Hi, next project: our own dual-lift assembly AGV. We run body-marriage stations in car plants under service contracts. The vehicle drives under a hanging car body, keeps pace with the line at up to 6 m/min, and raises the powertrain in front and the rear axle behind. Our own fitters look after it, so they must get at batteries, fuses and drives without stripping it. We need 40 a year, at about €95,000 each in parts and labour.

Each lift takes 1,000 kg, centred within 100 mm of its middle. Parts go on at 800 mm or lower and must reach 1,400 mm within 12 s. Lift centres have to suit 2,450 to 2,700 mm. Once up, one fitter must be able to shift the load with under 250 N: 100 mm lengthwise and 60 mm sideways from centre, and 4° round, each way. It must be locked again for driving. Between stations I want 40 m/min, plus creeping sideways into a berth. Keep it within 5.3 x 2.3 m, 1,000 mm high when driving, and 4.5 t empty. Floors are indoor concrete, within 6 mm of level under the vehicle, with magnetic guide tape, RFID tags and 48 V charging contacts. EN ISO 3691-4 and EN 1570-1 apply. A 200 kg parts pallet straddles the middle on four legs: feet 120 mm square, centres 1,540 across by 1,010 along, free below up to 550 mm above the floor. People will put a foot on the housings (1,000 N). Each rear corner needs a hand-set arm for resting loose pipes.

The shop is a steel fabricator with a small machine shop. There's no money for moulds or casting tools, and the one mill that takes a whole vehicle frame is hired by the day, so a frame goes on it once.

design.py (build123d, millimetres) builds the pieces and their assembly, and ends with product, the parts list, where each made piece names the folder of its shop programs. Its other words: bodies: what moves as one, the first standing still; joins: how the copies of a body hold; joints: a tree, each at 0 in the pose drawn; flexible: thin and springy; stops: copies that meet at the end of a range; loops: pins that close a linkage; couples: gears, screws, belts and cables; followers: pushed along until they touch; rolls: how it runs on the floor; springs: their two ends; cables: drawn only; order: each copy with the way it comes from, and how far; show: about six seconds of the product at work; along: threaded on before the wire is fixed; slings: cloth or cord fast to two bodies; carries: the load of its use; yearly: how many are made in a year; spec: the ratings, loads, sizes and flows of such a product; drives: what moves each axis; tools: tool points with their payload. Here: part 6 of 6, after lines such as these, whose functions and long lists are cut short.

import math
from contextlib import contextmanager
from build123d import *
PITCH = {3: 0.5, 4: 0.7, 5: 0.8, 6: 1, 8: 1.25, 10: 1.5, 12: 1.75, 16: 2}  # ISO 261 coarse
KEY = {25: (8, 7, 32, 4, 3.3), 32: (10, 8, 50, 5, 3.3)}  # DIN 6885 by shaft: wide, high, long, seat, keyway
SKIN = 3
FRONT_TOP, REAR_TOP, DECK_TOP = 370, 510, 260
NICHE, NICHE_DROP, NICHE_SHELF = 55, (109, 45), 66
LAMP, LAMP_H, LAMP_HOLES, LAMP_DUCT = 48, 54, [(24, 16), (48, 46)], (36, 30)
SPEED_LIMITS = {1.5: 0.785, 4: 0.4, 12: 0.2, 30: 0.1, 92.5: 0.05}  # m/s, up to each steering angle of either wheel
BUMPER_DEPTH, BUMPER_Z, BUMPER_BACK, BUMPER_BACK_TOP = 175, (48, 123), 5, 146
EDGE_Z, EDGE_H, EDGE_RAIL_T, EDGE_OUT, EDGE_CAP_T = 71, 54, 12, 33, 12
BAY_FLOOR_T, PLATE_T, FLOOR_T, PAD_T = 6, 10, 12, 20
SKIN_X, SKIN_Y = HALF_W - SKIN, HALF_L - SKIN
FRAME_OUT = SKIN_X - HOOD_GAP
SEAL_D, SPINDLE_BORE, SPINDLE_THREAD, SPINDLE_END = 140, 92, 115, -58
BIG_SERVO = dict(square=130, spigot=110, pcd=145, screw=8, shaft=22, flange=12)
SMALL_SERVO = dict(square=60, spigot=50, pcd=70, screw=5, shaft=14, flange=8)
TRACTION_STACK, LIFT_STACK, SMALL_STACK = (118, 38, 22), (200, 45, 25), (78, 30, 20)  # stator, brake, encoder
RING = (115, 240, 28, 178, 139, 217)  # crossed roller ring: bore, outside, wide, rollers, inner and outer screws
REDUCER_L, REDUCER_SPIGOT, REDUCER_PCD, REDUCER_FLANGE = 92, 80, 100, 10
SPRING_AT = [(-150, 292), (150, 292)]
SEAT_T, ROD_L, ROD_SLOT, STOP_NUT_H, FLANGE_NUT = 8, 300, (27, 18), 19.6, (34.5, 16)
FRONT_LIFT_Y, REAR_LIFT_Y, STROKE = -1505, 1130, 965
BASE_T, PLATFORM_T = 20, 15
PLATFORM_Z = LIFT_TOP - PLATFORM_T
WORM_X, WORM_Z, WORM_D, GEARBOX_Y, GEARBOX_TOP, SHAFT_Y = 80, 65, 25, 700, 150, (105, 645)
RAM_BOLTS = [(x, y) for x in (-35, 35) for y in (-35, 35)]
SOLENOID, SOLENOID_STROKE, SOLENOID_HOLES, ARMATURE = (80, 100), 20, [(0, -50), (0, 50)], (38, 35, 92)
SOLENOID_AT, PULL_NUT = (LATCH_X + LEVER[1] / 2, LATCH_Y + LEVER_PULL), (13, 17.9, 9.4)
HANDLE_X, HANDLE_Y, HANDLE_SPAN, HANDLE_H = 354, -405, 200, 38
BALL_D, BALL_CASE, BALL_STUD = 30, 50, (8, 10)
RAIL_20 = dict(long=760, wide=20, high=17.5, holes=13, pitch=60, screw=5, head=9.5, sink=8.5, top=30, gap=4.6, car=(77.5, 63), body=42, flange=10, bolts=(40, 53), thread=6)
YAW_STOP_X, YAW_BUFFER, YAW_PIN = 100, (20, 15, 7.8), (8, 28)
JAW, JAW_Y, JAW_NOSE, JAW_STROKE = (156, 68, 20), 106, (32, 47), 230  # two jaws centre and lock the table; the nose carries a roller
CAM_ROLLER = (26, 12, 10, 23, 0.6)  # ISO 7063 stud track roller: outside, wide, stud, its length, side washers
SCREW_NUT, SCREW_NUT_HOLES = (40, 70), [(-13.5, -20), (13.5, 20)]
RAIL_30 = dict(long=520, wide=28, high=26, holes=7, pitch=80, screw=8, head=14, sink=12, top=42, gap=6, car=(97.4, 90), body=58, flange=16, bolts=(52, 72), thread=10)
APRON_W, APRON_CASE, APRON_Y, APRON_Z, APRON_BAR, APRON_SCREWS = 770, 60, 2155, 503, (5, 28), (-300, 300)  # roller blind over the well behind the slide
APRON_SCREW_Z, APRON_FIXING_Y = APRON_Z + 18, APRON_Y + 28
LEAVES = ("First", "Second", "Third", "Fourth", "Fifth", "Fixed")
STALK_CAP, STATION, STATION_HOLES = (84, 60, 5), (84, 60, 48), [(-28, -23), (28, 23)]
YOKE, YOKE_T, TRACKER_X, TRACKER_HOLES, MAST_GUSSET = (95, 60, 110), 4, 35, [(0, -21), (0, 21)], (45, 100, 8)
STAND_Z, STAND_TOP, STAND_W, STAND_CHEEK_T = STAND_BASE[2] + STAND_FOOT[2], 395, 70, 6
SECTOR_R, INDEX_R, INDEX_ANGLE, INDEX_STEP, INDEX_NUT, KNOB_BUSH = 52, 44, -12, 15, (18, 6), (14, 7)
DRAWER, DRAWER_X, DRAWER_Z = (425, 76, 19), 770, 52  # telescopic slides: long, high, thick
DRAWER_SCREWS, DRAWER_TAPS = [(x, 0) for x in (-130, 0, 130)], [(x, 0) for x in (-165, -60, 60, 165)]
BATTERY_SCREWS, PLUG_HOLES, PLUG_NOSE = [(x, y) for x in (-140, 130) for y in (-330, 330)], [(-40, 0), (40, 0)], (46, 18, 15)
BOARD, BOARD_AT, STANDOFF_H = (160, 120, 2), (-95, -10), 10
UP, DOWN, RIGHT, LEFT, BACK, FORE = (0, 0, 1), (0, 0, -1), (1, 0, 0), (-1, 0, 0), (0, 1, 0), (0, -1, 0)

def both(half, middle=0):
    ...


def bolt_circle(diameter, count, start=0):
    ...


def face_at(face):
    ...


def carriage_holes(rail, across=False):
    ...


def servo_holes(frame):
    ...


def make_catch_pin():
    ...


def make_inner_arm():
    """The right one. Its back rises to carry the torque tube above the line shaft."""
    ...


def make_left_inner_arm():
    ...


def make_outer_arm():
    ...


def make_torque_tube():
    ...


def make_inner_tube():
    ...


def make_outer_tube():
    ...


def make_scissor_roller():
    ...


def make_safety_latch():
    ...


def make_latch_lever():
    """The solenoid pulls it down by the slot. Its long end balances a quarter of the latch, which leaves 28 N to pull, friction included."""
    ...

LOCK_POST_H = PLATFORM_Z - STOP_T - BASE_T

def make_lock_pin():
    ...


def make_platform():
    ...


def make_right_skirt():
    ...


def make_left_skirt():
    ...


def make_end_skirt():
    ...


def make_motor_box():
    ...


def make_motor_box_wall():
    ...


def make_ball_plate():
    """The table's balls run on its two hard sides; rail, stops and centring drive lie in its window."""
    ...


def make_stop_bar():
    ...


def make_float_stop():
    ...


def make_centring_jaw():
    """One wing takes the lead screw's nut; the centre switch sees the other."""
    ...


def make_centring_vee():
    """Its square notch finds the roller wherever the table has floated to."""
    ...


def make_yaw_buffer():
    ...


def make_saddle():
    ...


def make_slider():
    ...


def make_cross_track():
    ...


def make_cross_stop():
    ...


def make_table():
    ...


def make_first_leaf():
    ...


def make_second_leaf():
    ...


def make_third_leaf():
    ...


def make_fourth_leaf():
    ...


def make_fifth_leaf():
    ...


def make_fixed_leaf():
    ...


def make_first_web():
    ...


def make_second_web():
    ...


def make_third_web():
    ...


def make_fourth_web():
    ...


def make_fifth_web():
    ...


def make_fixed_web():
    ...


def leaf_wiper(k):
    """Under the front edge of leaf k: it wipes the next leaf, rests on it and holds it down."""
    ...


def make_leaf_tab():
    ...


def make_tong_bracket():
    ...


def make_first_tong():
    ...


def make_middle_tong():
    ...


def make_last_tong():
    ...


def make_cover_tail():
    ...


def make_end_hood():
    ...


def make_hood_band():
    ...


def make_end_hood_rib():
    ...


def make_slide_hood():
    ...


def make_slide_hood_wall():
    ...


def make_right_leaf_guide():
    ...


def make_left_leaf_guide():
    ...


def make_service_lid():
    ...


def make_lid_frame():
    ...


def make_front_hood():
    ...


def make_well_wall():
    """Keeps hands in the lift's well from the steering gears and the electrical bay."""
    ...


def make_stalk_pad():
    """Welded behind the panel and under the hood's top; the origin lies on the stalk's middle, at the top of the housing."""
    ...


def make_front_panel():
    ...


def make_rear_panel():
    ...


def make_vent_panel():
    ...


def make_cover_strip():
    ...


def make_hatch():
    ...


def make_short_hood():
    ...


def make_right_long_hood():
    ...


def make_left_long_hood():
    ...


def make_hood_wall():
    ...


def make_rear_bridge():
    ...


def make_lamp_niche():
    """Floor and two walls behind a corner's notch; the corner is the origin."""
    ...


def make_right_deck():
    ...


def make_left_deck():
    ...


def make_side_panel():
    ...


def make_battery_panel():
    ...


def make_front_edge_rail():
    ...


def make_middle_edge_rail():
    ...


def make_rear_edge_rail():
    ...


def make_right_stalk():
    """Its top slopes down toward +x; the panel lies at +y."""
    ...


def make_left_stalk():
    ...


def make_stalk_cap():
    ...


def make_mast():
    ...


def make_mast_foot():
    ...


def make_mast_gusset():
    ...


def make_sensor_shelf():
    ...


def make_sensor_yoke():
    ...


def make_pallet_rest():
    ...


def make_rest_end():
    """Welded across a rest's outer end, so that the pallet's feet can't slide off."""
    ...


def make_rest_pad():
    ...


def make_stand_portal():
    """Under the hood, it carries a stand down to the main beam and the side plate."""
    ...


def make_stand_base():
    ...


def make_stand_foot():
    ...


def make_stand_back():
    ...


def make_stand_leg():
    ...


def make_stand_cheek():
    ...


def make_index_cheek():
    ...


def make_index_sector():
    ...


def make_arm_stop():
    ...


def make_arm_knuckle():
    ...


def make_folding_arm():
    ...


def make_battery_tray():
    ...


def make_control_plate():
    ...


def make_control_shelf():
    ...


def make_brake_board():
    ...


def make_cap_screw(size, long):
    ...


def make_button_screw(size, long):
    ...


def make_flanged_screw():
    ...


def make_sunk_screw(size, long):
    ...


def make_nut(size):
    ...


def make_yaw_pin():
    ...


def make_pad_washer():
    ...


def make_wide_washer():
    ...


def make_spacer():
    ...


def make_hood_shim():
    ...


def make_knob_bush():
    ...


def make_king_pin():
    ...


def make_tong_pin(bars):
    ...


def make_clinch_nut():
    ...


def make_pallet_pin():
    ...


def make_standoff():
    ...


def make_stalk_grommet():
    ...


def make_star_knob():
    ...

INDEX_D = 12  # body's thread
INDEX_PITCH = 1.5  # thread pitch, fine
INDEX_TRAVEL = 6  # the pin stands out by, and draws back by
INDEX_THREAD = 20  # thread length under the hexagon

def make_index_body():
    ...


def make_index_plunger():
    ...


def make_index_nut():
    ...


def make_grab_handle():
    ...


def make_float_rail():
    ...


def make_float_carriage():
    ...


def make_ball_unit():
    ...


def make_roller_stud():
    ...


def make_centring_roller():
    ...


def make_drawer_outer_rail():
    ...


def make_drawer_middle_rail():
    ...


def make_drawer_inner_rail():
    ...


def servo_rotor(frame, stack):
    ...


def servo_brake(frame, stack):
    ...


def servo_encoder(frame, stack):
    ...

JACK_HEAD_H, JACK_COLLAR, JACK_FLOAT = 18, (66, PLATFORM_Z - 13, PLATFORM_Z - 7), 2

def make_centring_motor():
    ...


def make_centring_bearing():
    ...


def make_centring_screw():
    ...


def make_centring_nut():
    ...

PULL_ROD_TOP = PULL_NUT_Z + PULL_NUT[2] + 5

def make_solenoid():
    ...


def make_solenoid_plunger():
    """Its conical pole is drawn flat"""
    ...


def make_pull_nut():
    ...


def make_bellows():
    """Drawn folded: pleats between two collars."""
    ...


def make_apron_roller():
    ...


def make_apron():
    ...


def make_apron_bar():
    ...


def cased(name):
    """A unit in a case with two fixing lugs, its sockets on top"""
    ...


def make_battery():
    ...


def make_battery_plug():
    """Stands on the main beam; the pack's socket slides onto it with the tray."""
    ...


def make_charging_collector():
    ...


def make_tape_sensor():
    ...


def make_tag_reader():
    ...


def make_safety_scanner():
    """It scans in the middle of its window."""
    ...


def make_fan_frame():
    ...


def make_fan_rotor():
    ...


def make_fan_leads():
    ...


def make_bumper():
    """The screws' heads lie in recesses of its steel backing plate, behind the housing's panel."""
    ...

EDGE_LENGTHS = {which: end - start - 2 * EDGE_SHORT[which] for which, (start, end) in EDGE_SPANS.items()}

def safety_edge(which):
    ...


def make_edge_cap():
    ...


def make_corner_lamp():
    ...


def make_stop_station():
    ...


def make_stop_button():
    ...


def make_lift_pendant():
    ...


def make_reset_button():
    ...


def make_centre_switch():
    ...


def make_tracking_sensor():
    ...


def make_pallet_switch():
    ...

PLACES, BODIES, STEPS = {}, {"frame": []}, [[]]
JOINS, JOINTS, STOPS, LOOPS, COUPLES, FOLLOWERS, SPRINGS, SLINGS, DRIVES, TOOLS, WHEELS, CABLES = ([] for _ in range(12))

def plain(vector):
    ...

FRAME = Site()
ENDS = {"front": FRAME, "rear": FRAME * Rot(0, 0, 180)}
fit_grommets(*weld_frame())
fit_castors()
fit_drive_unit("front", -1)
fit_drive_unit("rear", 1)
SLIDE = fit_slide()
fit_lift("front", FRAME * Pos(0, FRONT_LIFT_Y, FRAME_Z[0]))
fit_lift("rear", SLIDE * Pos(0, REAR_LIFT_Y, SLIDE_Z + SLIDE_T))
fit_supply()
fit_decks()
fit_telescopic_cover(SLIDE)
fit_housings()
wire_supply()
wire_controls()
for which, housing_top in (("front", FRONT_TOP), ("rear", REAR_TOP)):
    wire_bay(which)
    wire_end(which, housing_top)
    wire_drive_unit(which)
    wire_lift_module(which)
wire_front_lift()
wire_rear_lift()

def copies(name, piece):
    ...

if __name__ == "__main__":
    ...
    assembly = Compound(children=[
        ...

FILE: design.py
        *copies("Lift rotor", servo_rotor(BIG_SERVO, LIFT_STACK)),  # Lift rotor
        *copies("Lift brake", servo_brake(BIG_SERVO, LIFT_STACK)),  # Lift brake
        *copies("Lift encoder", servo_encoder(BIG_SERVO, LIFT_STACK)),  # Lift encoder
        *copies("Scissor roller", make_scissor_roller()),  # Scissor roller
        *copies("Inner arm", make_inner_arm()),  # Inner arm
        *copies("Left inner arm", make_left_inner_arm()),  # Left inner arm
        *copies("Torque tube", make_torque_tube()),  # Torque tube
        *copies("Inner tube", make_inner_tube()),  # Inner tube
        *copies("Outer arm", make_outer_arm()),  # Outer arm
        *copies("Outer tube", make_outer_tube()),  # Outer tube
        *copies("Catch pin", make_catch_pin()),  # Catch pin
        *copies("Solenoid", make_solenoid()),  # Solenoid
        *copies("Solenoid plunger", make_solenoid_plunger()),  # Solenoid plunger
        *copies("Cap screw M5x10", make_cap_screw(5, 10)),  # Cap screw M5x10
        *copies("Safety latch", make_safety_latch()),  # Safety latch
        *copies("Latch lever", make_latch_lever()),  # Latch lever
        *copies("Pull nut", make_pull_nut()),  # Pull nut
        *copies("Lift junction", cased("Lift junction")),  # Lift junction
        *copies("Platform", make_platform()),  # Platform
        *copies("Grab handle", make_grab_handle()),  # Grab handle
        *copies("Sunk screw M6x25", make_sunk_screw(6, 25)),  # Sunk screw M6x25
        *copies("Sunk screw M10x30", make_sunk_screw(10, 30)),  # Sunk screw M10x30
        *copies("Bellows", make_bellows()),  # Bellows
        *copies("Left skirt", make_left_skirt()),  # Left skirt
        *copies("Button screw M6x12", make_button_screw(6, 12)),  # Button screw M6x12
        *copies("End skirt", make_end_skirt()),  # End skirt
        *copies("Right skirt", make_right_skirt()),  # Right skirt
        *copies("Motor box", make_motor_box()),  # Motor box
        *copies("Motor box wall", make_motor_box_wall()),  # Motor box wall
        *copies("Lock pin", make_lock_pin()),  # Lock pin
        *copies("Float rail", make_float_rail()),  # Float rail
        *copies("Float carriage", make_float_carriage()),  # Float carriage
        *copies("Ball plate", make_ball_plate()),  # Ball plate
        *copies("Stop bar", make_stop_bar()),  # Stop bar
        *copies("Ball unit", make_ball_unit()),  # Ball unit
        *copies("Centre switch", make_centre_switch()),  # Centre switch
        *copies("Float stop", make_float_stop()),  # Float stop
        *copies("Saddle", make_saddle()),  # Saddle
        *copies("Yaw pin", make_yaw_pin()),  # Yaw pin
        *copies("Yaw buffer", make_yaw_buffer()),  # Yaw buffer
        *copies("Cross track", make_cross_track()),  # Cross track
        *copies("Cross stop", make_cross_stop()),  # Cross stop
        *copies("Slider", make_slider()),  # Slider
        *copies("King pin", make_king_pin()),  # King pin
        *copies("Centring motor", make_centring_motor()),  # Centring motor
        *copies("Centring bearing", make_centring_bearing()),  # Centring bearing
        *copies("Centring screw", make_centring_screw()),  # Centring screw
        *copies("Centring nut", make_centring_nut()),  # Centring nut
        *copies("Centring jaw", make_centring_jaw()),  # Centring jaw
        *copies("Sunk screw M6x30", make_sunk_screw(6, 30)),  # Sunk screw M6x30
        *copies("Roller stud", make_roller_stud()),  # Roller stud
        *copies("Centring roller", make_centring_roller()),  # Centring roller
        *copies("Centring vee", make_centring_vee()),  # Centring vee
        *copies("Sunk screw M8x20", make_sunk_screw(8, 20)),  # Sunk screw M8x20
        *copies("Table", make_table()),  # Table
        *copies("Pallet pin", make_pallet_pin()),  # Pallet pin
        *copies("Cap screw M6x16", make_cap_screw(6, 16)),  # Cap screw M6x16
        *copies("Sunk screw M8x35", make_sunk_screw(8, 35)),  # Sunk screw M8x35
        *copies("Spacer", make_spacer()),  # Spacer
        *copies("Control plate", make_control_plate()),  # Control plate
        *copies("Control shelf", make_control_shelf()),  # Control shelf
        *copies("Large drive", cased("Large drive")),  # Large drive
        *copies("Small drive", cased("Small drive")),  # Small drive
        *copies("Input box", cased("Input box")),  # Input box
        *copies("Bus block", cased("Bus block")),  # Bus block
        *copies("Safety controller", cased("Safety controller")),  # Safety controller
        *copies("Converter", cased("Converter")),  # Converter
        *copies("Vehicle controller", cased("Vehicle controller")),  # Vehicle controller
        *copies("Standoff", make_standoff()),  # Standoff
        *copies("Brake board", make_brake_board()),  # Brake board
        *copies("Cap screw M3x6", make_cap_screw(3, 6)),  # Cap screw M3x6
        *copies("Cap screw M6x25", make_cap_screw(6, 25)),  # Cap screw M6x25
        *copies("Safety scanner", make_safety_scanner()),  # Safety scanner
        *copies("Tape sensor", make_tape_sensor()),  # Tape sensor
        *copies("Bumper", make_bumper()),  # Bumper
        *copies("Flanged screw M6x10", make_flanged_screw()),  # Flanged screw M6x10
        *copies("Sunk screw M6x12", make_sunk_screw(6, 12)),  # Sunk screw M6x12
        *copies("Tag reader", make_tag_reader()),  # Tag reader
        *copies("Isolator", cased("Isolator")),  # Isolator
        *copies("Main fuse", cased("Main fuse")),  # Main fuse
        *copies("Battery monitor", cased("Battery monitor")),  # Battery monitor
        *copies("Main contactor", cased("Main contactor")),  # Main contactor
        *copies("Charge fuse", cased("Charge fuse")),  # Charge fuse
        *copies("Control fuse", cased("Control fuse")),  # Control fuse
        *copies("Charging collector", make_charging_collector()),  # Charging collector
        *copies("Cap screw M8x16", make_cap_screw(8, 16)),  # Cap screw M8x16
        *copies("Battery plug", make_battery_plug()),  # Battery plug
        *copies("Drawer outer rail", make_drawer_outer_rail()),  # Drawer outer rail
        *copies("Drawer middle rail", make_drawer_middle_rail()),  # Drawer middle rail
        *copies("Drawer inner rail", make_drawer_inner_rail()),  # Drawer inner rail
        *copies("Battery tray", make_battery_tray()),  # Battery tray
        *copies("Battery", make_battery()),  # Battery
        *copies("Button screw M8x12", make_button_screw(8, 12)),  # Button screw M8x12
        *copies("Left deck", make_left_deck()),  # Left deck
        *copies("Left leaf guide", make_left_leaf_guide()),  # Left leaf guide
        *copies("Pallet rest", make_pallet_rest()),  # Pallet rest
        *copies("Rest end", make_rest_end()),  # Rest end
        *copies("Rest pad", make_rest_pad()),  # Rest pad
        *copies("Pad washer", make_pad_washer()),  # Pad washer
        *copies("Cap screw M5x50", make_cap_screw(5, 50)),  # Cap screw M5x50
        *copies("Right deck", make_right_deck()),  # Right deck
        *copies("Right leaf guide", make_right_leaf_guide()),  # Right leaf guide
        *copies("Pallet switch", make_pallet_switch()),  # Pallet switch
        *copies("Cap screw M5x40", make_cap_screw(5, 40)),  # Cap screw M5x40
        *copies("Mast foot", make_mast_foot()),  # Mast foot
        *copies("Mast", make_mast()),  # Mast
        *copies("Sensor shelf", make_sensor_shelf()),  # Sensor shelf
        *copies("Mast gusset", make_mast_gusset()),  # Mast gusset
        *copies("Sensor yoke", make_sensor_yoke()),  # Sensor yoke
        *copies("Tracking sensor", make_tracking_sensor()),  # Tracking sensor
        *copies("Button screw M4x12", make_button_screw(4, 12)),  # Button screw M4x12
        *copies("Button screw M5x12", make_button_screw(5, 12)),  # Button screw M5x12
        *copies("Fixed leaf", make_fixed_leaf()),  # Fixed leaf
        *copies("Tong bracket", make_tong_bracket()),  # Tong bracket
        *copies("Cover tail", make_cover_tail()),  # Cover tail
        *copies("End hood rib", make_end_hood_rib()),  # End hood rib
        *copies("End hood", make_end_hood()),  # End hood
        *copies("Hood band", make_hood_band()),  # Hood band
        *copies("Fifth leaf", make_fifth_leaf()),  # Fifth leaf
        *copies("Fourth leaf", make_fourth_leaf()),  # Fourth leaf
        *copies("Third leaf", make_third_leaf()),  # Third leaf
        *copies("Second leaf", make_second_leaf()),  # Second leaf
        *copies("First leaf", make_first_leaf()),  # First leaf
        *copies("First web", make_first_web()),  # First web
        *copies("Second web", make_second_web()),  # Second web
        *copies("Third web", make_third_web()),  # Third web
        *copies("Fourth web", make_fourth_web()),  # Fourth web
        *copies("Fifth web", make_fifth_web()),  # Fifth web
        *copies("Fixed web", make_fixed_web()),  # Fixed web
        *copies("First wiper", leaf_wiper(0)),  # First wiper
        *copies("Second wiper", leaf_wiper(1)),  # Second wiper
        *copies("Third wiper", leaf_wiper(2)),  # Third wiper
        *copies("Fourth wiper", leaf_wiper(3)),  # Fourth wiper
        *copies("Fifth wiper", leaf_wiper(4)),  # Fifth wiper
        *copies("Leaf tab", make_leaf_tab()),  # Leaf tab
        *copies("Wide washer", make_wide_washer()),  # Wide washer
        *copies("Cap screw M5x20", make_cap_screw(5, 20)),  # Cap screw M5x20
        *copies("Slide hood", make_slide_hood()),  # Slide hood
        *copies("Slide hood wall", make_slide_hood_wall()),  # Slide hood wall
        *copies("First tong", make_first_tong()),  # First tong
        *copies("Tong pin", make_tong_pin(1)),  # Tong pin
        *copies("Tong centre pin", make_tong_pin(2)),  # Tong centre pin
        *copies("Middle tong", make_middle_tong()),  # Middle tong
        *copies("Last tong", make_last_tong()),  # Last tong
        *copies("Apron roller", make_apron_roller()),  # Apron roller
        *copies("Apron", make_apron()),  # Apron
        *copies("Apron bar", make_apron_bar()),  # Apron bar
        *copies("Stand portal", make_stand_portal()),  # Stand portal
        *copies("Front hood", make_front_hood()),  # Front hood
        *copies("Front panel", make_front_panel()),  # Front panel
        *copies("Cover strip", make_cover_strip()),  # Cover strip
        *copies("Well wall", make_well_wall()),  # Well wall
        *copies("Lid frame", make_lid_frame()),  # Lid frame
        *copies("Service lid", make_service_lid()),  # Service lid
        *copies("Lid screw", make_button_screw(8, 12)),  # Lid screw
        *copies("Hood shim", make_hood_shim()),  # Hood shim
        *copies("Lamp niche", make_lamp_niche()),  # Lamp niche
        *copies("Stalk pad", make_stalk_pad()),  # Stalk pad
        *copies("Corner lamp", make_corner_lamp()),  # Corner lamp
        *copies("Button screw M4x8", make_button_screw(4, 8)),  # Button screw M4x8
        *copies("Clinch nut", make_clinch_nut()),  # Clinch nut
        *copies("Vent panel", make_vent_panel()),  # Vent panel
        *copies("Button screw M5x8", make_button_screw(5, 8)),  # Button screw M5x8
        *copies("Fan frame", make_fan_frame()),  # Fan frame
        *copies("Fan rotor", make_fan_rotor()),  # Fan rotor
        *copies("Fan leads", make_fan_leads()),  # Fan leads
        *copies("Nut M4", make_nut(4)),  # Nut M4
        *copies("Left stalk", make_left_stalk()),  # Left stalk
        *copies("Stalk cap", make_stalk_cap()),  # Stalk cap
        *copies("Stop station", make_stop_station()),  # Stop station
        *copies("Stop button", make_stop_button()),  # Stop button
        *copies("Stalk grommet", make_stalk_grommet()),  # Stalk grommet
        *copies("Right stalk", make_right_stalk()),  # Right stalk
        *copies("Cap screw M8x20", make_cap_screw(8, 20)),  # Cap screw M8x20
        *copies("Hatch", make_hatch()),  # Hatch
        *copies("Rear panel", make_rear_panel()),  # Rear panel
        *copies("Right long hood", make_right_long_hood()),  # Right long hood
        *copies("Left long hood", make_left_long_hood()),  # Left long hood
        *copies("Rear bridge", make_rear_bridge()),  # Rear bridge
        *copies("Stand base", make_stand_base()),  # Stand base
        *copies("Stand foot", make_stand_foot()),  # Stand foot
        *copies("Stand back", make_stand_back()),  # Stand back
        *copies("Stand leg", make_stand_leg()),  # Stand leg
        *copies("Arm knuckle", make_arm_knuckle()),  # Arm knuckle
        *copies("Stand cheek", make_stand_cheek()),  # Stand cheek
        *copies("Index cheek", make_index_cheek()),  # Index cheek
        *copies("Index sector", make_index_sector()),  # Index sector
        *copies("Index plunger", make_index_body()),  # Index plunger
        *copies("Index pin", make_index_plunger()),  # Index pin
        *copies("Index nut", make_index_nut()),  # Index nut
        *copies("Knob bush", make_knob_bush()),  # Knob bush
        *copies("Arm stop", make_arm_stop()),  # Arm stop
        *copies("Folding arm", make_folding_arm()),  # Folding arm
        *copies("Star knob", make_star_knob()),  # Star knob
        *copies("Cap screw M10x60", make_cap_screw(10, 60)),  # Cap screw M10x60
        *copies("Short hood", make_short_hood()),  # Short hood
        *copies("Hood wall", make_hood_wall()),  # Hood wall

        *copies("Side panel", make_side_panel()),  # Side panel
        *copies("Battery panel", make_battery_panel()),  # Battery panel
        *copies("Middle edge rail", make_middle_edge_rail()),  # Middle edge rail
        *copies("Middle safety edge", safety_edge("middle")),  # Middle safety edge
        *copies("Front edge rail", make_front_edge_rail()),  # Front edge rail
        *copies("Front safety edge", safety_edge("front")),  # Front safety edge
        *copies("Rear edge rail", make_rear_edge_rail()),  # Rear edge rail
        *copies("Rear safety edge", safety_edge("rear")),  # Rear safety edge
        *copies("Edge cap", make_edge_cap()),  # Edge cap
        *copies("Reset button", make_reset_button()),  # Reset button
        *copies("Lift pendant", make_lift_pendant()),  # Lift pendant
        *copies("Cap screw M6x35", make_cap_screw(6, 35)),  # Cap screw M6x35
    ])


def made(material, finish, *names, **more):
    return {name: {"folder": name.lower().replace(" ", "_"), "material": material, "finish": finish, **more} for name in names}


def bought(sold_as, material, finish, grams, threads=None):
    return {"bought": sold_as, "material": material, "finish": finish, "grams": grams, **({"threads": threads} if threads else {})}


def threaded(size, points, face, depth, male=False, pitch=None):
    ends = [[plain(face_at(face).from_local_coords((x, y, z))) for z in (0, -depth)] for x, y in points]
    return [{"male": male, "d": size, "pitch": pitch or PITCH[size], "from": a, "to": b} for a, b in ends]


def servo_parts(kind, sold_as, grams):
    return {f"{kind} {part}": bought(sold_as, "steel", finish, mass)
            for part, finish, mass in zip(("stator", "rotor", "brake", "encoder"), (BLACK, "bright steel", "zinc steel", "red plastic"), grams)}


S235, S355, DC01, STAINLESS = "mild steel S235", "structural steel S355", "steel DC01", "stainless steel 304"
YELLOW, BLACK, GREY, PALE, DECK_GREY = "#d9a31c paint", "#303032 paint", "#4a4a4c paint", "#b4b4b6 paint", "#8a8886 paint"
STANDARDS = {"Cap screw": "ISO4762", "Button screw": "ISO7380", "Sunk screw": "ISO10642", "Nut": "ISO4032"}
CENTRE = [(0, 0)]
SOLD = {
    "taper": "taper roller bearing 32924, 120 x 165 x 29",
    "ring": "bolted crossed roller bearing 115 x 240 x 28, static 135 kN",
    "rail 30": "profile rail and carriage 30, flanged, 520 long, 38.7 kN",
    "rail 20": "profile rail and carriage 20, flanged, 760 long, 17.8 kN",
    "castor": "heavy twin-wheel swivel castor 160 x 60, polyurethane, 2000 kg",
    "wheel gearbox": "planetary gearbox 90, 50:1, 240 N m, clamp hub input",
    "reducer": "planetary gearbox 80, 100:1, 120 N m, 200 peak, shaft 25 on taper roller bearings for 6 kN radial, clamp hub input",
    "jack": "telescopic ball screw jack, 3 stages of lead 50, 25 kN, stroke 1000, with floating, self-aligning head, worm gearbox 12:1 and spring brake 24 V 30 W, 12 N m",
    "bevel": "bevel gearbox 90, 2:1, 60 N m, clamp hub input",
    "fan": "axial fan 120 x 120 x 38, 24 V, 185 m3/h",
    "solenoid": "pull solenoid 80 x 100, 24 V 36 W continuous, conical pole, 50 N over its stroke of 20, M8 rod, with end switch",
    "slip ring": "slip ring 84 for servo motors, 48 V: 3 x 40 A (80 peak), 3 x 10 A (20 peak), 12 signal ways",
    "centring": "right and left lead screw Tr16x4 with two nuts, end bearing and brushless gear motor 24 V 48 W, 20:1, with its own CAN drive",
    "roller": "stud track roller 26 x 12, threaded stud M10 x 1, static 6 kN",
    "drawer": "heavy ball-bearing telescopic slide 76 x 19 x 425, travel 450, 225 kg a pair, with end stops, locking in and out, inner rail removable",
    "apron": "roller blind way cover 770 wide, 450 long, coated fabric on a spring roller",
    "index": "index plunger M12x1.5, pin 6, travel 6, with rest position",
    "safety": "two-channel safety controller 24 V, with safe speed by steering angle: " + ", ".join(f"{v} m/s to {a} deg" for a, v in SPEED_LIMITS.items()),
    "station": "emergency stop station, 30 mm head, twist release, 2 NC, with two push buttons"}

product = {
    "name": "Dual-lift automotive assembly AGV",
    "yearly": 40,
    "pieces": {
        **made(S355, GREY, "Main beam", "Cross beam", "Outrigger", "Front floor", "Rear floor", "Bay floor", "Front side plate", "Rear side plate", "End plate",
               "Castor pad", "Hinge pad", "Spring pad", "Rail bed", "Rack bed", "Buffer block", "Front post", "Rear post", "Shelf post", "Slide post", "Slide plate", "Stand portal"),
        **made(S355, GREY, "Swing plate", threads=threaded(16, SPRING_AT, PAD_T, PAD_T)),
        **made(S355, BLACK, "Lift base", "Box post", "Roller track", "Inner arm", "Left inner arm", "Outer arm", "Torque tube", "Inner tube", "Outer tube", "Platform",
               "Right stalk", "Left stalk", "Thrust block", "Switch bracket"),
        **made(S355, "blackened steel", "Table"),
        **made(S355, "zinc steel", "Bush lug", "Pin lug", "Wheel cheek", "Wheel gusset", "Turntable", "Spring seat", "Stop sleeve", "Saddle", "Cross track",
               "Stop bar", "Centring jaw"),
        **made("steel C45", "blackened steel", "Wheel spindle", "Wheel hub", "Drive cap", "Rack"),
        **made("alloy steel 42CrMo4", "blackened steel", "Pivot pin", "Catch pin", "Scissor roller", "Ring gear", "Pinion"),
        **made("alloy steel 42CrMo4", "blackened steel", "Lock pin", threads=threaded(16, CENTRE, -5, 19, True)),
        **made(S355, BLACK, "Lock post", threads=threaded(16, CENTRE, LOCK_POST_H, 28)),
        **made("wear steel 450 HB", "blackened steel", "Ball plate", "Centring vee", "Safety latch", "Latch lever"),
        **made("phosphor bronze", "bronze", "Slider", "First tong", "Middle tong", "Last tong"),
        **made("spring steel", "blue paint", "Wheel spring"),
        **made("rubber NBR", "black rubber", "Down stop", "Float stop", "Cross stop", "Yaw buffer"),
        **made(DC01, BLACK, "Right skirt", "Left skirt", "End skirt", "Guard side", "Guard end"),
        **made(DC01, GREY, "Motor box", "Motor box wall", "Hatch"),
        **made(S235, YELLOW, "Front hood", "Well wall", "Short hood", "Right long hood", "Left long hood", "Hood wall", "Rear bridge", "Lamp niche", "Service lid", "Lid frame",
               "Cover strip"),
        **made(S355, YELLOW, "Front panel", "Rear panel", "Stalk pad"),
        **made(DC01, PALE, "Vent panel", "Side panel", "Battery panel"),
        **made(S235, DECK_GREY, "Right deck", "Left deck"),
        **made(STAINLESS, "stainless steel", "First leaf", "Second leaf", "Third leaf", "Fourth leaf", "Fifth leaf", "Fixed leaf", "Cover tail", "End hood", "Hood band",
               "End hood rib", "Slide hood", "Slide hood wall", "Tong bracket", "Leaf tab", *[f"{name} web" for name in LEAVES], "Battery tray"),
        **made("acetal (POM)", "grey plastic", "Right leaf guide", "Left leaf guide"),
        **made("acetal (POM)", "dark grey plastic", "Rest pad"),
        **made("aluminium 6063-T6", GREY, "Front edge rail", "Middle edge rail", "Rear edge rail"),
        **made(S235, BLACK, "Stalk cap", "Mast", "Mast foot", "Mast gusset", "Sensor shelf", "Sensor yoke", "Pallet rest", "Rest end", "Stand base", "Stand foot", "Stand back",
               "Stand leg", "Stand cheek", "Index cheek", "Index sector", "Arm stop", "Arm knuckle", "Folding arm"),
        **made(S235, "zinc steel", "Control plate", "Control shelf"),
        **made("FR4", "green plastic", "Brake board"),
        **{name: {"bought": f"{STANDARDS[name.partition(' M')[0]]} {name.split()[-1]}"} for name in PLACES if name.partition(" M")[0] in STANDARDS},
        "Set screw": {"bought": "ISO4026 M5x8"},
        "Pad washer": {"bought": "ISO7089 M5"},
        "Wide washer": bought("heavy plain washer M5, 5.3 x 15 x 2, DIN 7349", "steel", "zinc steel", 2.4),
        "Stop nut": {"bought": "ISO7040 M16"},
        "Spring rod": {"bought": f"ROD M16x{ROD_L}"},
        "Clinch nut": {"bought": "CLINCH M5"},
        "Lid screw": {"bought": "ISO7380 M8x12", "finish": "stainless steel"},
        "Flanged screw M6x10": bought("flanged button head socket screw M6x10, ISO 7380-2, 10.9", "steel", "zinc steel", 4, threaded(6, CENTRE, 0, 10, True)),
        "Yaw pin": {"bought": f"ISO2338 {YAW_PIN[0]}x{YAW_PIN[1]}"},
        "Flange nut": bought("hexagon flange nut M16, DIN 6923", "steel", "zinc steel", 45, threaded(16, CENTRE, FLANGE_NUT[1], FLANGE_NUT[1])),
        "Hood shim": bought("spacer washer 6.4 x 18 x 3, from a set of 0.5 to 6", "steel", "zinc steel", 5),
        "Knob bush": bought("spacer sleeve M10 x 7, outside 14 h11, brass", "brass", "brass", 4),
        "Index plunger": bought(SOLD["index"], "zinc steel", "blackened steel", 16, threaded(INDEX_D, CENTRE, -1, INDEX_THREAD - 1, True, INDEX_PITCH)),
        "Index pin": bought(SOLD["index"], "steel pin, blackened, with a pa6 knob", "black plastic", 16),
        "Index nut": bought("thin hexagon nut M12 x 1.5, ISO 8675", "steel", "blackened steel", 9, threaded(INDEX_D, CENTRE, INDEX_NUT[1], INDEX_NUT[1], pitch=INDEX_PITCH)),
        "Centring motor": bought(SOLD["centring"], "aluminium", BLACK, 1200),
        "Centring bearing": bought(SOLD["centring"], "aluminium", BLACK, 240),
        "Centring screw": bought(SOLD["centring"], "steel", "bright steel", 950),
        "Centring nut": bought(SOLD["centring"], "bronze", "bronze", 540, threaded(6, SCREW_NUT_HOLES, RAIL_20["top"], 14)),
        "Roller stud": bought(SOLD["roller"], "bearing steel", "ground steel", 32, threaded(CAM_ROLLER[2], CENTRE, 0, CAM_ROLLER[3], True, 1)),
        "Centring roller": bought(SOLD["roller"], "bearing steel", "ground steel", 28),
        "Drawer outer rail": bought(SOLD["drawer"], "steel", "zinc steel", 850),
        "Drawer middle rail": bought(SOLD["drawer"], "steel", "zinc steel", 1300),
        "Drawer inner rail": bought(SOLD["drawer"], "steel", "zinc steel", 900, threaded(6, DRAWER_TAPS, DRAWER[2], 9.9)),
        **{f"{name} wiper": bought("self-adhesive way wiper strip 10 x 3, polyurethane with a PTFE face, cut to length", "TPU", "black plastic", 30) for name in LEAVES[:5]},
        "Apron roller": bought(SOLD["apron"], "aluminium", "aluminium", 2400, threaded(5, [(x, APRON_FIXING_Y) for x in APRON_SCREWS], REAR_TOP - SKIN, 7)),
        "Apron": bought(SOLD["apron"], "fabric", "black fabric", 200),
        "Apron bar": bought(SOLD["apron"], "aluminium", BLACK, 290),
        "Slip ring rotor": bought(SOLD["slip ring"], "aluminium", "aluminium", 600),
        "Slip ring case": bought(SOLD["slip ring"], "aluminium", BLACK, 500),
        "Tong centre pin": bought("shoulder screw 6 x 10, M5, stainless", "stainless steel", "stainless steel", 6, threaded(5, CENTRE, 0, 6, True)),
        "Pallet pin": bought("hardened taper-nose locating pin 16 x 25, M10 stud", "steel", "blackened steel", 42, threaded(10, CENTRE, 0, 15, True)),
        "King pin": bought("shoulder screw 10 x 10, M8, ISO 7379, 12.9", "steel", "blackened steel", 20, threaded(8, CENTRE, 0, 13, True)),
        "Tong pin": bought("shoulder screw 6 x 5, M5, stainless", "stainless steel", "stainless steel", 5, threaded(5, CENTRE, 0, 6, True)),
        "Support washer": bought("support washer 30 x 42 x 2, steel, DIN 988", "steel", "steel", 11),
        "Circlip": {**bought("shaft circlip DIN 471 30 x 1.5, groove 28.6 x 1.6", "spring steel", "blackened steel", 4), "flexible": True},
        "Flanged bush": bought("flanged composite bush 30 x 34 x 26, flange 42", "mild steel strip with sintered bronze and PTFE lining", "tin-plated steel", 46),
        **{f"Key {wide}": bought(f"parallel key DIN6885 A {wide} x {high} x {long}, steel C45", "steel", "bright steel", round(wide * high * long / 135)) for wide, high, long, _, _ in KEY.values()},
        "Spacer": bought("round spacer M6 x 12, bore 6.4, outside 12, steel", "steel", "zinc steel", 8),
        "Standoff": bought("male-female hexagon standoff M3 x 10 + 6, 5.5 across flats, brass", "brass", "brass", 2, threaded(3, CENTRE, -0.75, 5.25, True) + threaded(3, CENTRE, STANDOFF_H, 6)),
        "Grommet": bought("push-in cable bush for a 14 hole, bore 10", "PA6", "black plastic", 1),
        "Stalk grommet": bought("push-in cable bush for a 14 hole, bore 10, 20 long", "PA6", "black plastic", 2),
        "Duct grommet": bought("push-in cable bush for a 50 hole, bore 48", "PA6", "black plastic", 2),
        "Cable clamp": bought("stacking cable clamp for leads of 10, 22 and 10", "PP", "green plastic", 55),
        "Rubber buffer": bought("buffer mount 40 x 20 M8, polyurethane rubber 90 Shore A, stud 23 mm and tapped hole", "polyurethane", "black rubber", 70, threaded(8, CENTRE, 0, 23, True)),
        "Star knob": bought("star knob 50 with a 28 flange, M10x20 stud", "PA6", "black plastic", 50, threaded(10, CENTRE, 0, 20, True)),
        "Grab handle": bought("bow handle 200, tapped M6", "aluminium", BLACK, 110, threaded(6, [(0, y) for y in both(HANDLE_SPAN / 2)], 12, 12)),
        "Taper cup": bought(SOLD["taper"], "bearing steel", "ground steel", 550),
        "Taper cone": bought(SOLD["taper"], "bearing steel", "ground steel", 1250),
        "Lip seal": bought("shaft seal 140 x 165 x 12, NBR", "rubber NBR", "black rubber", 90),
        "Lock nut": bought("self-locking bearing nut M115 x 2", "steel", "steel", 1000, threaded(SPINDLE_THREAD, CENTRE, 19, 19, pitch=2)),
        "Tyre": bought("press-on band tyre 250 x 90, polyurethane on a steel band of 200, 1500 kg", "polyurethane", "#b5541c plastic", 4200),
        "Slewing outer ring": bought(SOLD["ring"], "bearing steel", "ground steel", 3971),
        "Slewing inner ring": bought(SOLD["ring"], "bearing steel", "ground steel", 2829, threaded(8, bolt_circle(RING[4], 12, 15), RING[2], RING[2])),
        "Slide rail": bought(SOLD["rail 30"], "bearing steel", "ground steel", 2150),
        "Slide carriage": bought(SOLD["rail 30"], "bearing steel", "ground steel", 1090, threaded(10, carriage_holes(RAIL_30), RAIL_30["top"], RAIL_30["flange"])),
        "Float rail": bought(SOLD["rail 20"], "bearing steel", "ground steel", 1680),
        "Float carriage": bought(SOLD["rail 20"], "bearing steel", "ground steel", 400, threaded(6, carriage_holes(RAIL_20), RAIL_20["top"], RAIL_20["flange"])),
        "Ball unit": bought("heavy ball transfer unit 30, M8 stud, 450 kg either way up, on disc springs that give 1 mm", "bearing steel", "blackened steel", 500,
                            threaded(BALL_STUD[0], CENTRE, 0, BALL_STUD[1], True)),
        "Castor plate": bought(SOLD["castor"], "steel", "zinc steel", 2700),
        "Castor fork": bought(SOLD["castor"], "steel", "zinc steel", 3200),
        "Castor wheels": bought(SOLD["castor"], "cast iron", "#b5541c plastic", 9700),
        **servo_parts("Traction", "servo motor 130, 48 V 1500 W, 3000 rpm, with 24 V spring brake and encoder", (5200, 1900, 1500, 150)),
        **servo_parts("Lift", "servo motor 130, 48 V 3000 W, 3000 rpm, with 24 V spring brake and absolute encoder", (8600, 3600, 1900, 170)),
        **servo_parts("Small", "servo motor 60, 48 V 400 W, 3000 rpm, with 24 V spring brake and absolute encoder", (850, 420, 350, 60)),
        "Wheel gearbox": bought(SOLD["wheel gearbox"], "steel", GREY, 4600),
        "Wheel gearbox output": bought(SOLD["wheel gearbox"], "steel", "bright steel", 1800),
        "Wheel gearbox input": bought(SOLD["wheel gearbox"], "steel", "bright steel", 300),
        "Reducer": bought(SOLD["reducer"], "steel", GREY, 2200, threaded(5, servo_holes(SMALL_SERVO), 12 - REDUCER_L, 12)),
        "Reducer output": bought(SOLD["reducer"], "steel", "bright steel", 550),
        "Reducer input": bought(SOLD["reducer"], "steel", "bright steel", 150),
        "Jack housing": bought(SOLD["jack"], "cast iron", "blue paint", 21000),
        "Jack wheel": bought(SOLD["jack"], "steel", "bronze", 12000),
        "Jack outer stage": bought(SOLD["jack"], "steel", "bright steel", 9000),
        "Jack middle stage": bought(SOLD["jack"], "steel", "bright steel", 7000),
        "Jack ram": bought(SOLD["jack"], "steel", "bright steel", 6000),
        "Jack head": bought(SOLD["jack"], "steel", "bright steel", 1500, threaded(10, RAM_BOLTS, PLATFORM_Z, JACK_HEAD_H)),
        "Jack worm": bought(SOLD["jack"], "steel", "bright steel", 1000),
        "Jack brake": bought(SOLD["jack"], "steel", "zinc steel", 2200),
        "Line shaft": bought("line shaft 540 with keyed clamp hubs 25, 60 N m", "aluminium", "aluminium", 1000),
        "Bevel gearbox": bought(SOLD["bevel"], "cast iron", "blue paint", 6000, threaded(8, servo_holes(BIG_SERVO), GEARBOX_TOP, 16)),
        "Bevel gearbox output": bought(SOLD["bevel"], "steel", "bright steel", 850),
        "Bevel gearbox input": bought(SOLD["bevel"], "steel", "bright steel", 450),
        "Solenoid": bought(SOLD["solenoid"], "steel", "zinc steel", 2800),
        "Solenoid plunger": bought(SOLD["solenoid"], "steel", "bright steel", 540, threaded(8, CENTRE, PULL_ROD_TOP, 20, True)),
        "Pull nut": bought("self-locking hexagon flange nut M8, DIN 6926", "steel", "zinc steel", 8, threaded(8, CENTRE, PULL_NUT[2], PULL_NUT[2])),
        "Bellows": bought("zipped lift bellows 716 x 1076, coated fabric, 255 to 1300 high", "fabric", "black fabric", 5000),
        "Battery": bought("sealed lead-acid battery pack 48 V 100 Ah with 160 A fuse and 175 A two-pole socket", "ABS", "dark grey plastic", 125000,
                          threaded(8, BATTERY_SCREWS, SKIN + 16, 16)),
        "Battery plug": bought("floating two-pole drawer plug 48 V 175 A", "PA6", "grey plastic", 350),
        "Charge fuse": bought("two-pole charge contactor 48 V 100 A, 24 V coil, with fuse 80 A", "PA6", "black plastic", 650),
        "Control fuse": bought("fuse 20 A 80 V in a two-pole holder", "PA6", "black plastic", 90),
        "Charging collector": bought("sprung two-pole floor charging collector 48 V 100 A", "PA6", "black plastic", 1800),
        "Isolator": bought("two-pole battery isolator switch 48 V 400 A, with extension shaft for a square key", "PA6", "red plastic", 750),
        "Main fuse": bought("slow fuse 300 A 80 V in a two-pole holder", "PA6", "black plastic", 300),
        "Main contactor": bought("two-pole contactor 48 V 400 A, 24 V coil, with mirror contact and precharge relay and resistor", "PA6", "black plastic", 1400),
        "Battery monitor": bought("battery monitor 48 V with 600 A shunt, charge output and CAN", "PA6", "blue plastic", 400),
        "Large drive": bought("servo drive 48 V, 80 A rated, 160 A peak, 24 V logic, two-channel safe torque off, safe speed and position", "aluminium", "aluminium", 1500),
        "Small drive": bought("servo drive 48 V, 12 A rated, 30 A peak, 24 V logic, two-channel safe torque off, safe speed and position", "aluminium", "aluminium", 700),
        "Converter": bought("DC converter 48 V to 24 V 600 W", "aluminium", "aluminium", 900),
        "Vehicle controller": bought("vehicle controller 24 V with CAN, Ethernet, radio and aerial", "aluminium", "blue paint", 900),
        "Safety controller": bought(SOLD["safety"], "PA6", "yellow plastic", 500),
        "Input box": bought("safe CAN input and output box 24 V, 8 M12 ports and 2 supply-and-bus sockets of 12 A", "PA6", "yellow plastic", 450),
        "Bus block": bought("fused two-pole distribution block 48 V 250 A", "PA6", "grey plastic", 600),
        "Lift junction": bought("safe CAN input and output box 24 V, 6 M12 ports of 8 pins (12 inputs, 3 outputs of 5 A, CAN) and a supply-and-bus socket of 12 A", "PA6", "grey plastic", 360),
        "Safety scanner": bought("safety laser scanner 24 V 5 W", "PC", "black plastic", 600),
        "Tape sensor": bought("magnetic tape guide sensor 24 V", "ABS", "black plastic", 250),
        "Tag reader": bought("RFID floor tag reader 24 V", "ABS", "black plastic", 350),
        "Fan frame": bought(SOLD["fan"], "pbt, glass-filled", "black plastic", 180),
        "Fan rotor": bought(SOLD["fan"], "pbt, glass-filled, on a steel ring magnet", "dark grey plastic", 124),
        "Fan leads": bought(SOLD["fan"], "copper wire in pvc", "red and black plastic", 0.2),
        "Bumper": bought("foam safety bumper 2000 x 175 x 75 with contact strip, on its backing plate", "polyurethane", "#48484a plastic", 12000),
        **{f"{which.title()} safety edge": bought(f"rubber safety edge with contact strip, {long} long", "rubber EPDM", "black rubber", round(0.7 * long)) for which, long in EDGE_LENGTHS.items()},
        "Edge cap": bought("push-in end cap for a rubber safety edge", "rubber EPDM", "black rubber", 28),
        "Corner lamp": bought("LED corner lamp 24 V 2 W, smoked lens", "PC", "#55585e plastic", 110, threaded(4, LAMP_HOLES, Plane.YZ.offset(NICHE_SHELF - SKIN), 8)),
        "Stop station": bought(SOLD["station"], "PA6", "#3c3c3e plastic", 260, threaded(4, STATION_HOLES, 10, 10)),
        "Stop button": bought(SOLD["station"], "PA6", "#6e1f1c plastic", 15),
        "Lift pendant": bought("three-button station 24 V: up, down, stop; with a sensor input", "PA6", "#606062 plastic", 300),
        "Reset button": bought("push button 16 mm, stainless, 24 V", "stainless steel", "stainless steel", 25, threaded(16, CENTRE, 0, 16, True, 1)),
        "Centre switch": bought("inductive sensor M12 x 1, 42 long, range 4, 24 V", "brass", "chrome", 30, threaded(12, CENTRE, 0, PLATFORM_T, True, 1)),
        "Tracking sensor": bought("optical body tracking sensor 24 V", "aluminium", BLACK, 250, threaded(4, TRACKER_HOLES, 0, 10)),
        "Pallet switch": bought("inductive pallet sensor 24 V", "PA6", "#3c3c3e plastic", 350),
        "End switch": bought("inductive block sensor 36 x 36 x 50, 24 V", "PA6", "orange plastic", 110),
        "Steering switch": bought("short inductive sensor M12 x 1, 26 long, lead at the side, range 4, 24 V", "brass", "chrome", 25, threaded(12, CENTRE, 0, PAD_T, True, 1))},
    "bodies": BODIES,
    "joins": JOINS,  # screws and studs of the drives, lifts, tables and slide are also set with threadlocker
    "joints": JOINTS,
    "stops": STOPS,
    "loops": LOOPS,
    "couples": COUPLES,
    "followers": FOLLOWERS,
    "springs": SPRINGS,
    "slings": SLINGS,
    "rolls": {"along": FORE, "wheels": WHEELS},
    "drives": DRIVES,
    "tools": TOOLS,
    # 48 V, 100 A lasting, 260 A for the 10 s of a lift, 510 A peak: two fused packs > their plugs > shunt > main fuse > isolator > main contactor,
    # which closes once it has precharged the drives > a fused bus block in each bay > drives. Both poles are wired; the frame carries no current.
    # Charging, 60 A: collector > charge contactor and fuse > isolator. The battery monitor closes it only on the charger, so the shoes are dead elsewhere.
    # 24 V, 25 A: isolator > control fuse > converter > by a lead each, vehicle controller, safety controller and the two brake boards (11 A each)
    # > the drives' logic, which stays on at a stop, and the input boxes (6.5 A).
    # Traction motors (38 A, peak 76) and lift motors (76 A, peak 152): a large drive each, by the 16 and 22 mm orange leads.
    # Steering and slide motors (10 A, peak 18): a small drive each, by the 9 mm orange leads. Traction and steering leads pass a slip ring.
    # Each orange lead also holds its motor's encoder pairs and its 24 V brake pair (1 A or 0.3 A), which the brake board feeds through the drive.
    # Stop stations, bumpers, safety edges (their lengths linked by short leads), scanners, reset buttons, tape sensors, steering, slide and
    # pallet switches, lamps and fans: the input boxes of their end, by black leads.
    # Stop: the safety controller has two channels to each brake board, and each drops two force-guided relays. Either channel alone takes the torque
    # off every drive, sets the brakes and opens the contactor. A reset needs the break contacts of all relays and of the contactor closed.
    # The scanners guard the ends, and the safety edges the flanks. So the controller reads both steering angles and wheel speeds from the drives, and
    # holds the speed to SPEED_LIMITS: laden (0.1 s, then 1.23 m/s2), crabbing or turning, no point of a flank goes on more than 11 of the edges' 13 mm.
    # With a lift up it allows 0.15 m/s at most (12 J on a floating table).
    # Supply and CAN: brake board > inner input box > outer input box > lift junction, by grey leads (2 x 2.5 mm2 and CAN) on their 7/8 inch sockets.
    # Outer box, 8 ports: far edge, reset, tape sensor, scanner, far lamp, two steering switches, far stop station.
    # Inner box, 8 ports: fan, near stop station, near lamp, near edge, bumper, and behind also two slide switches and the pallet switch.
    # Lift junction, 6 ports: two lift switches, centring motor (2.5 A, with its own drive), pendants and through these the centre switches,
    # jack brake (1.25 A), latch solenoid (1.5 A) with its end switch. A stop cuts its three outputs.
    # Tag reader, body tracking sensor and battery monitor: the vehicle controller, by black leads.
    "cables": CABLES,
    "order": STEPS[0],
    "carries": [{"on": [tool["on"]], "newtons": 9810} for tool in TOOLS],
    "spec": {"grams": 3600000,
             "size": [2 * (SKIN_Y + BUMPER_DEPTH), 2 * (FRAME_OUT + EDGE_OUT), REAR_TOP + STAND_TOP], "volts": 48},
    "show": [{"move": {"roll": 600, "left index pin": INDEX_TRAVEL, "right index pin": INDEX_TRAVEL}, "seconds": 1.2},
             {"move": {"rear slide": -200, "front latch release": SOLENOID_STROKE, "rear latch release": SOLENOID_STROKE, "left folding arm": 75, "right folding arm": 75}, "seconds": 0.9},
             {"move": {"front lift": STROKE, "rear lift": STROKE, "left index pin": 0, "right index pin": 0}, "seconds": 1.6},
             {"move": {"front table release": JAW_STROKE, "rear table release": JAW_STROKE}, "seconds": 0.3},
             {"move": {"front table along": 100, "front table across": -60, "rear table along": -100, "rear table across": 60, "rear table yaw": 4}, "seconds": 0.6},
             {"move": {"front table along": 0, "front table across": 0, "rear table along": 0, "rear table across": 0, "rear table yaw": 0,
                       "front table release": 0, "rear table release": 0}, "seconds": 0.5},
             {"move": {"front lift": 0, "rear lift": 0, "front steering": 90, "rear steering": 90}, "seconds": 1.4}]}
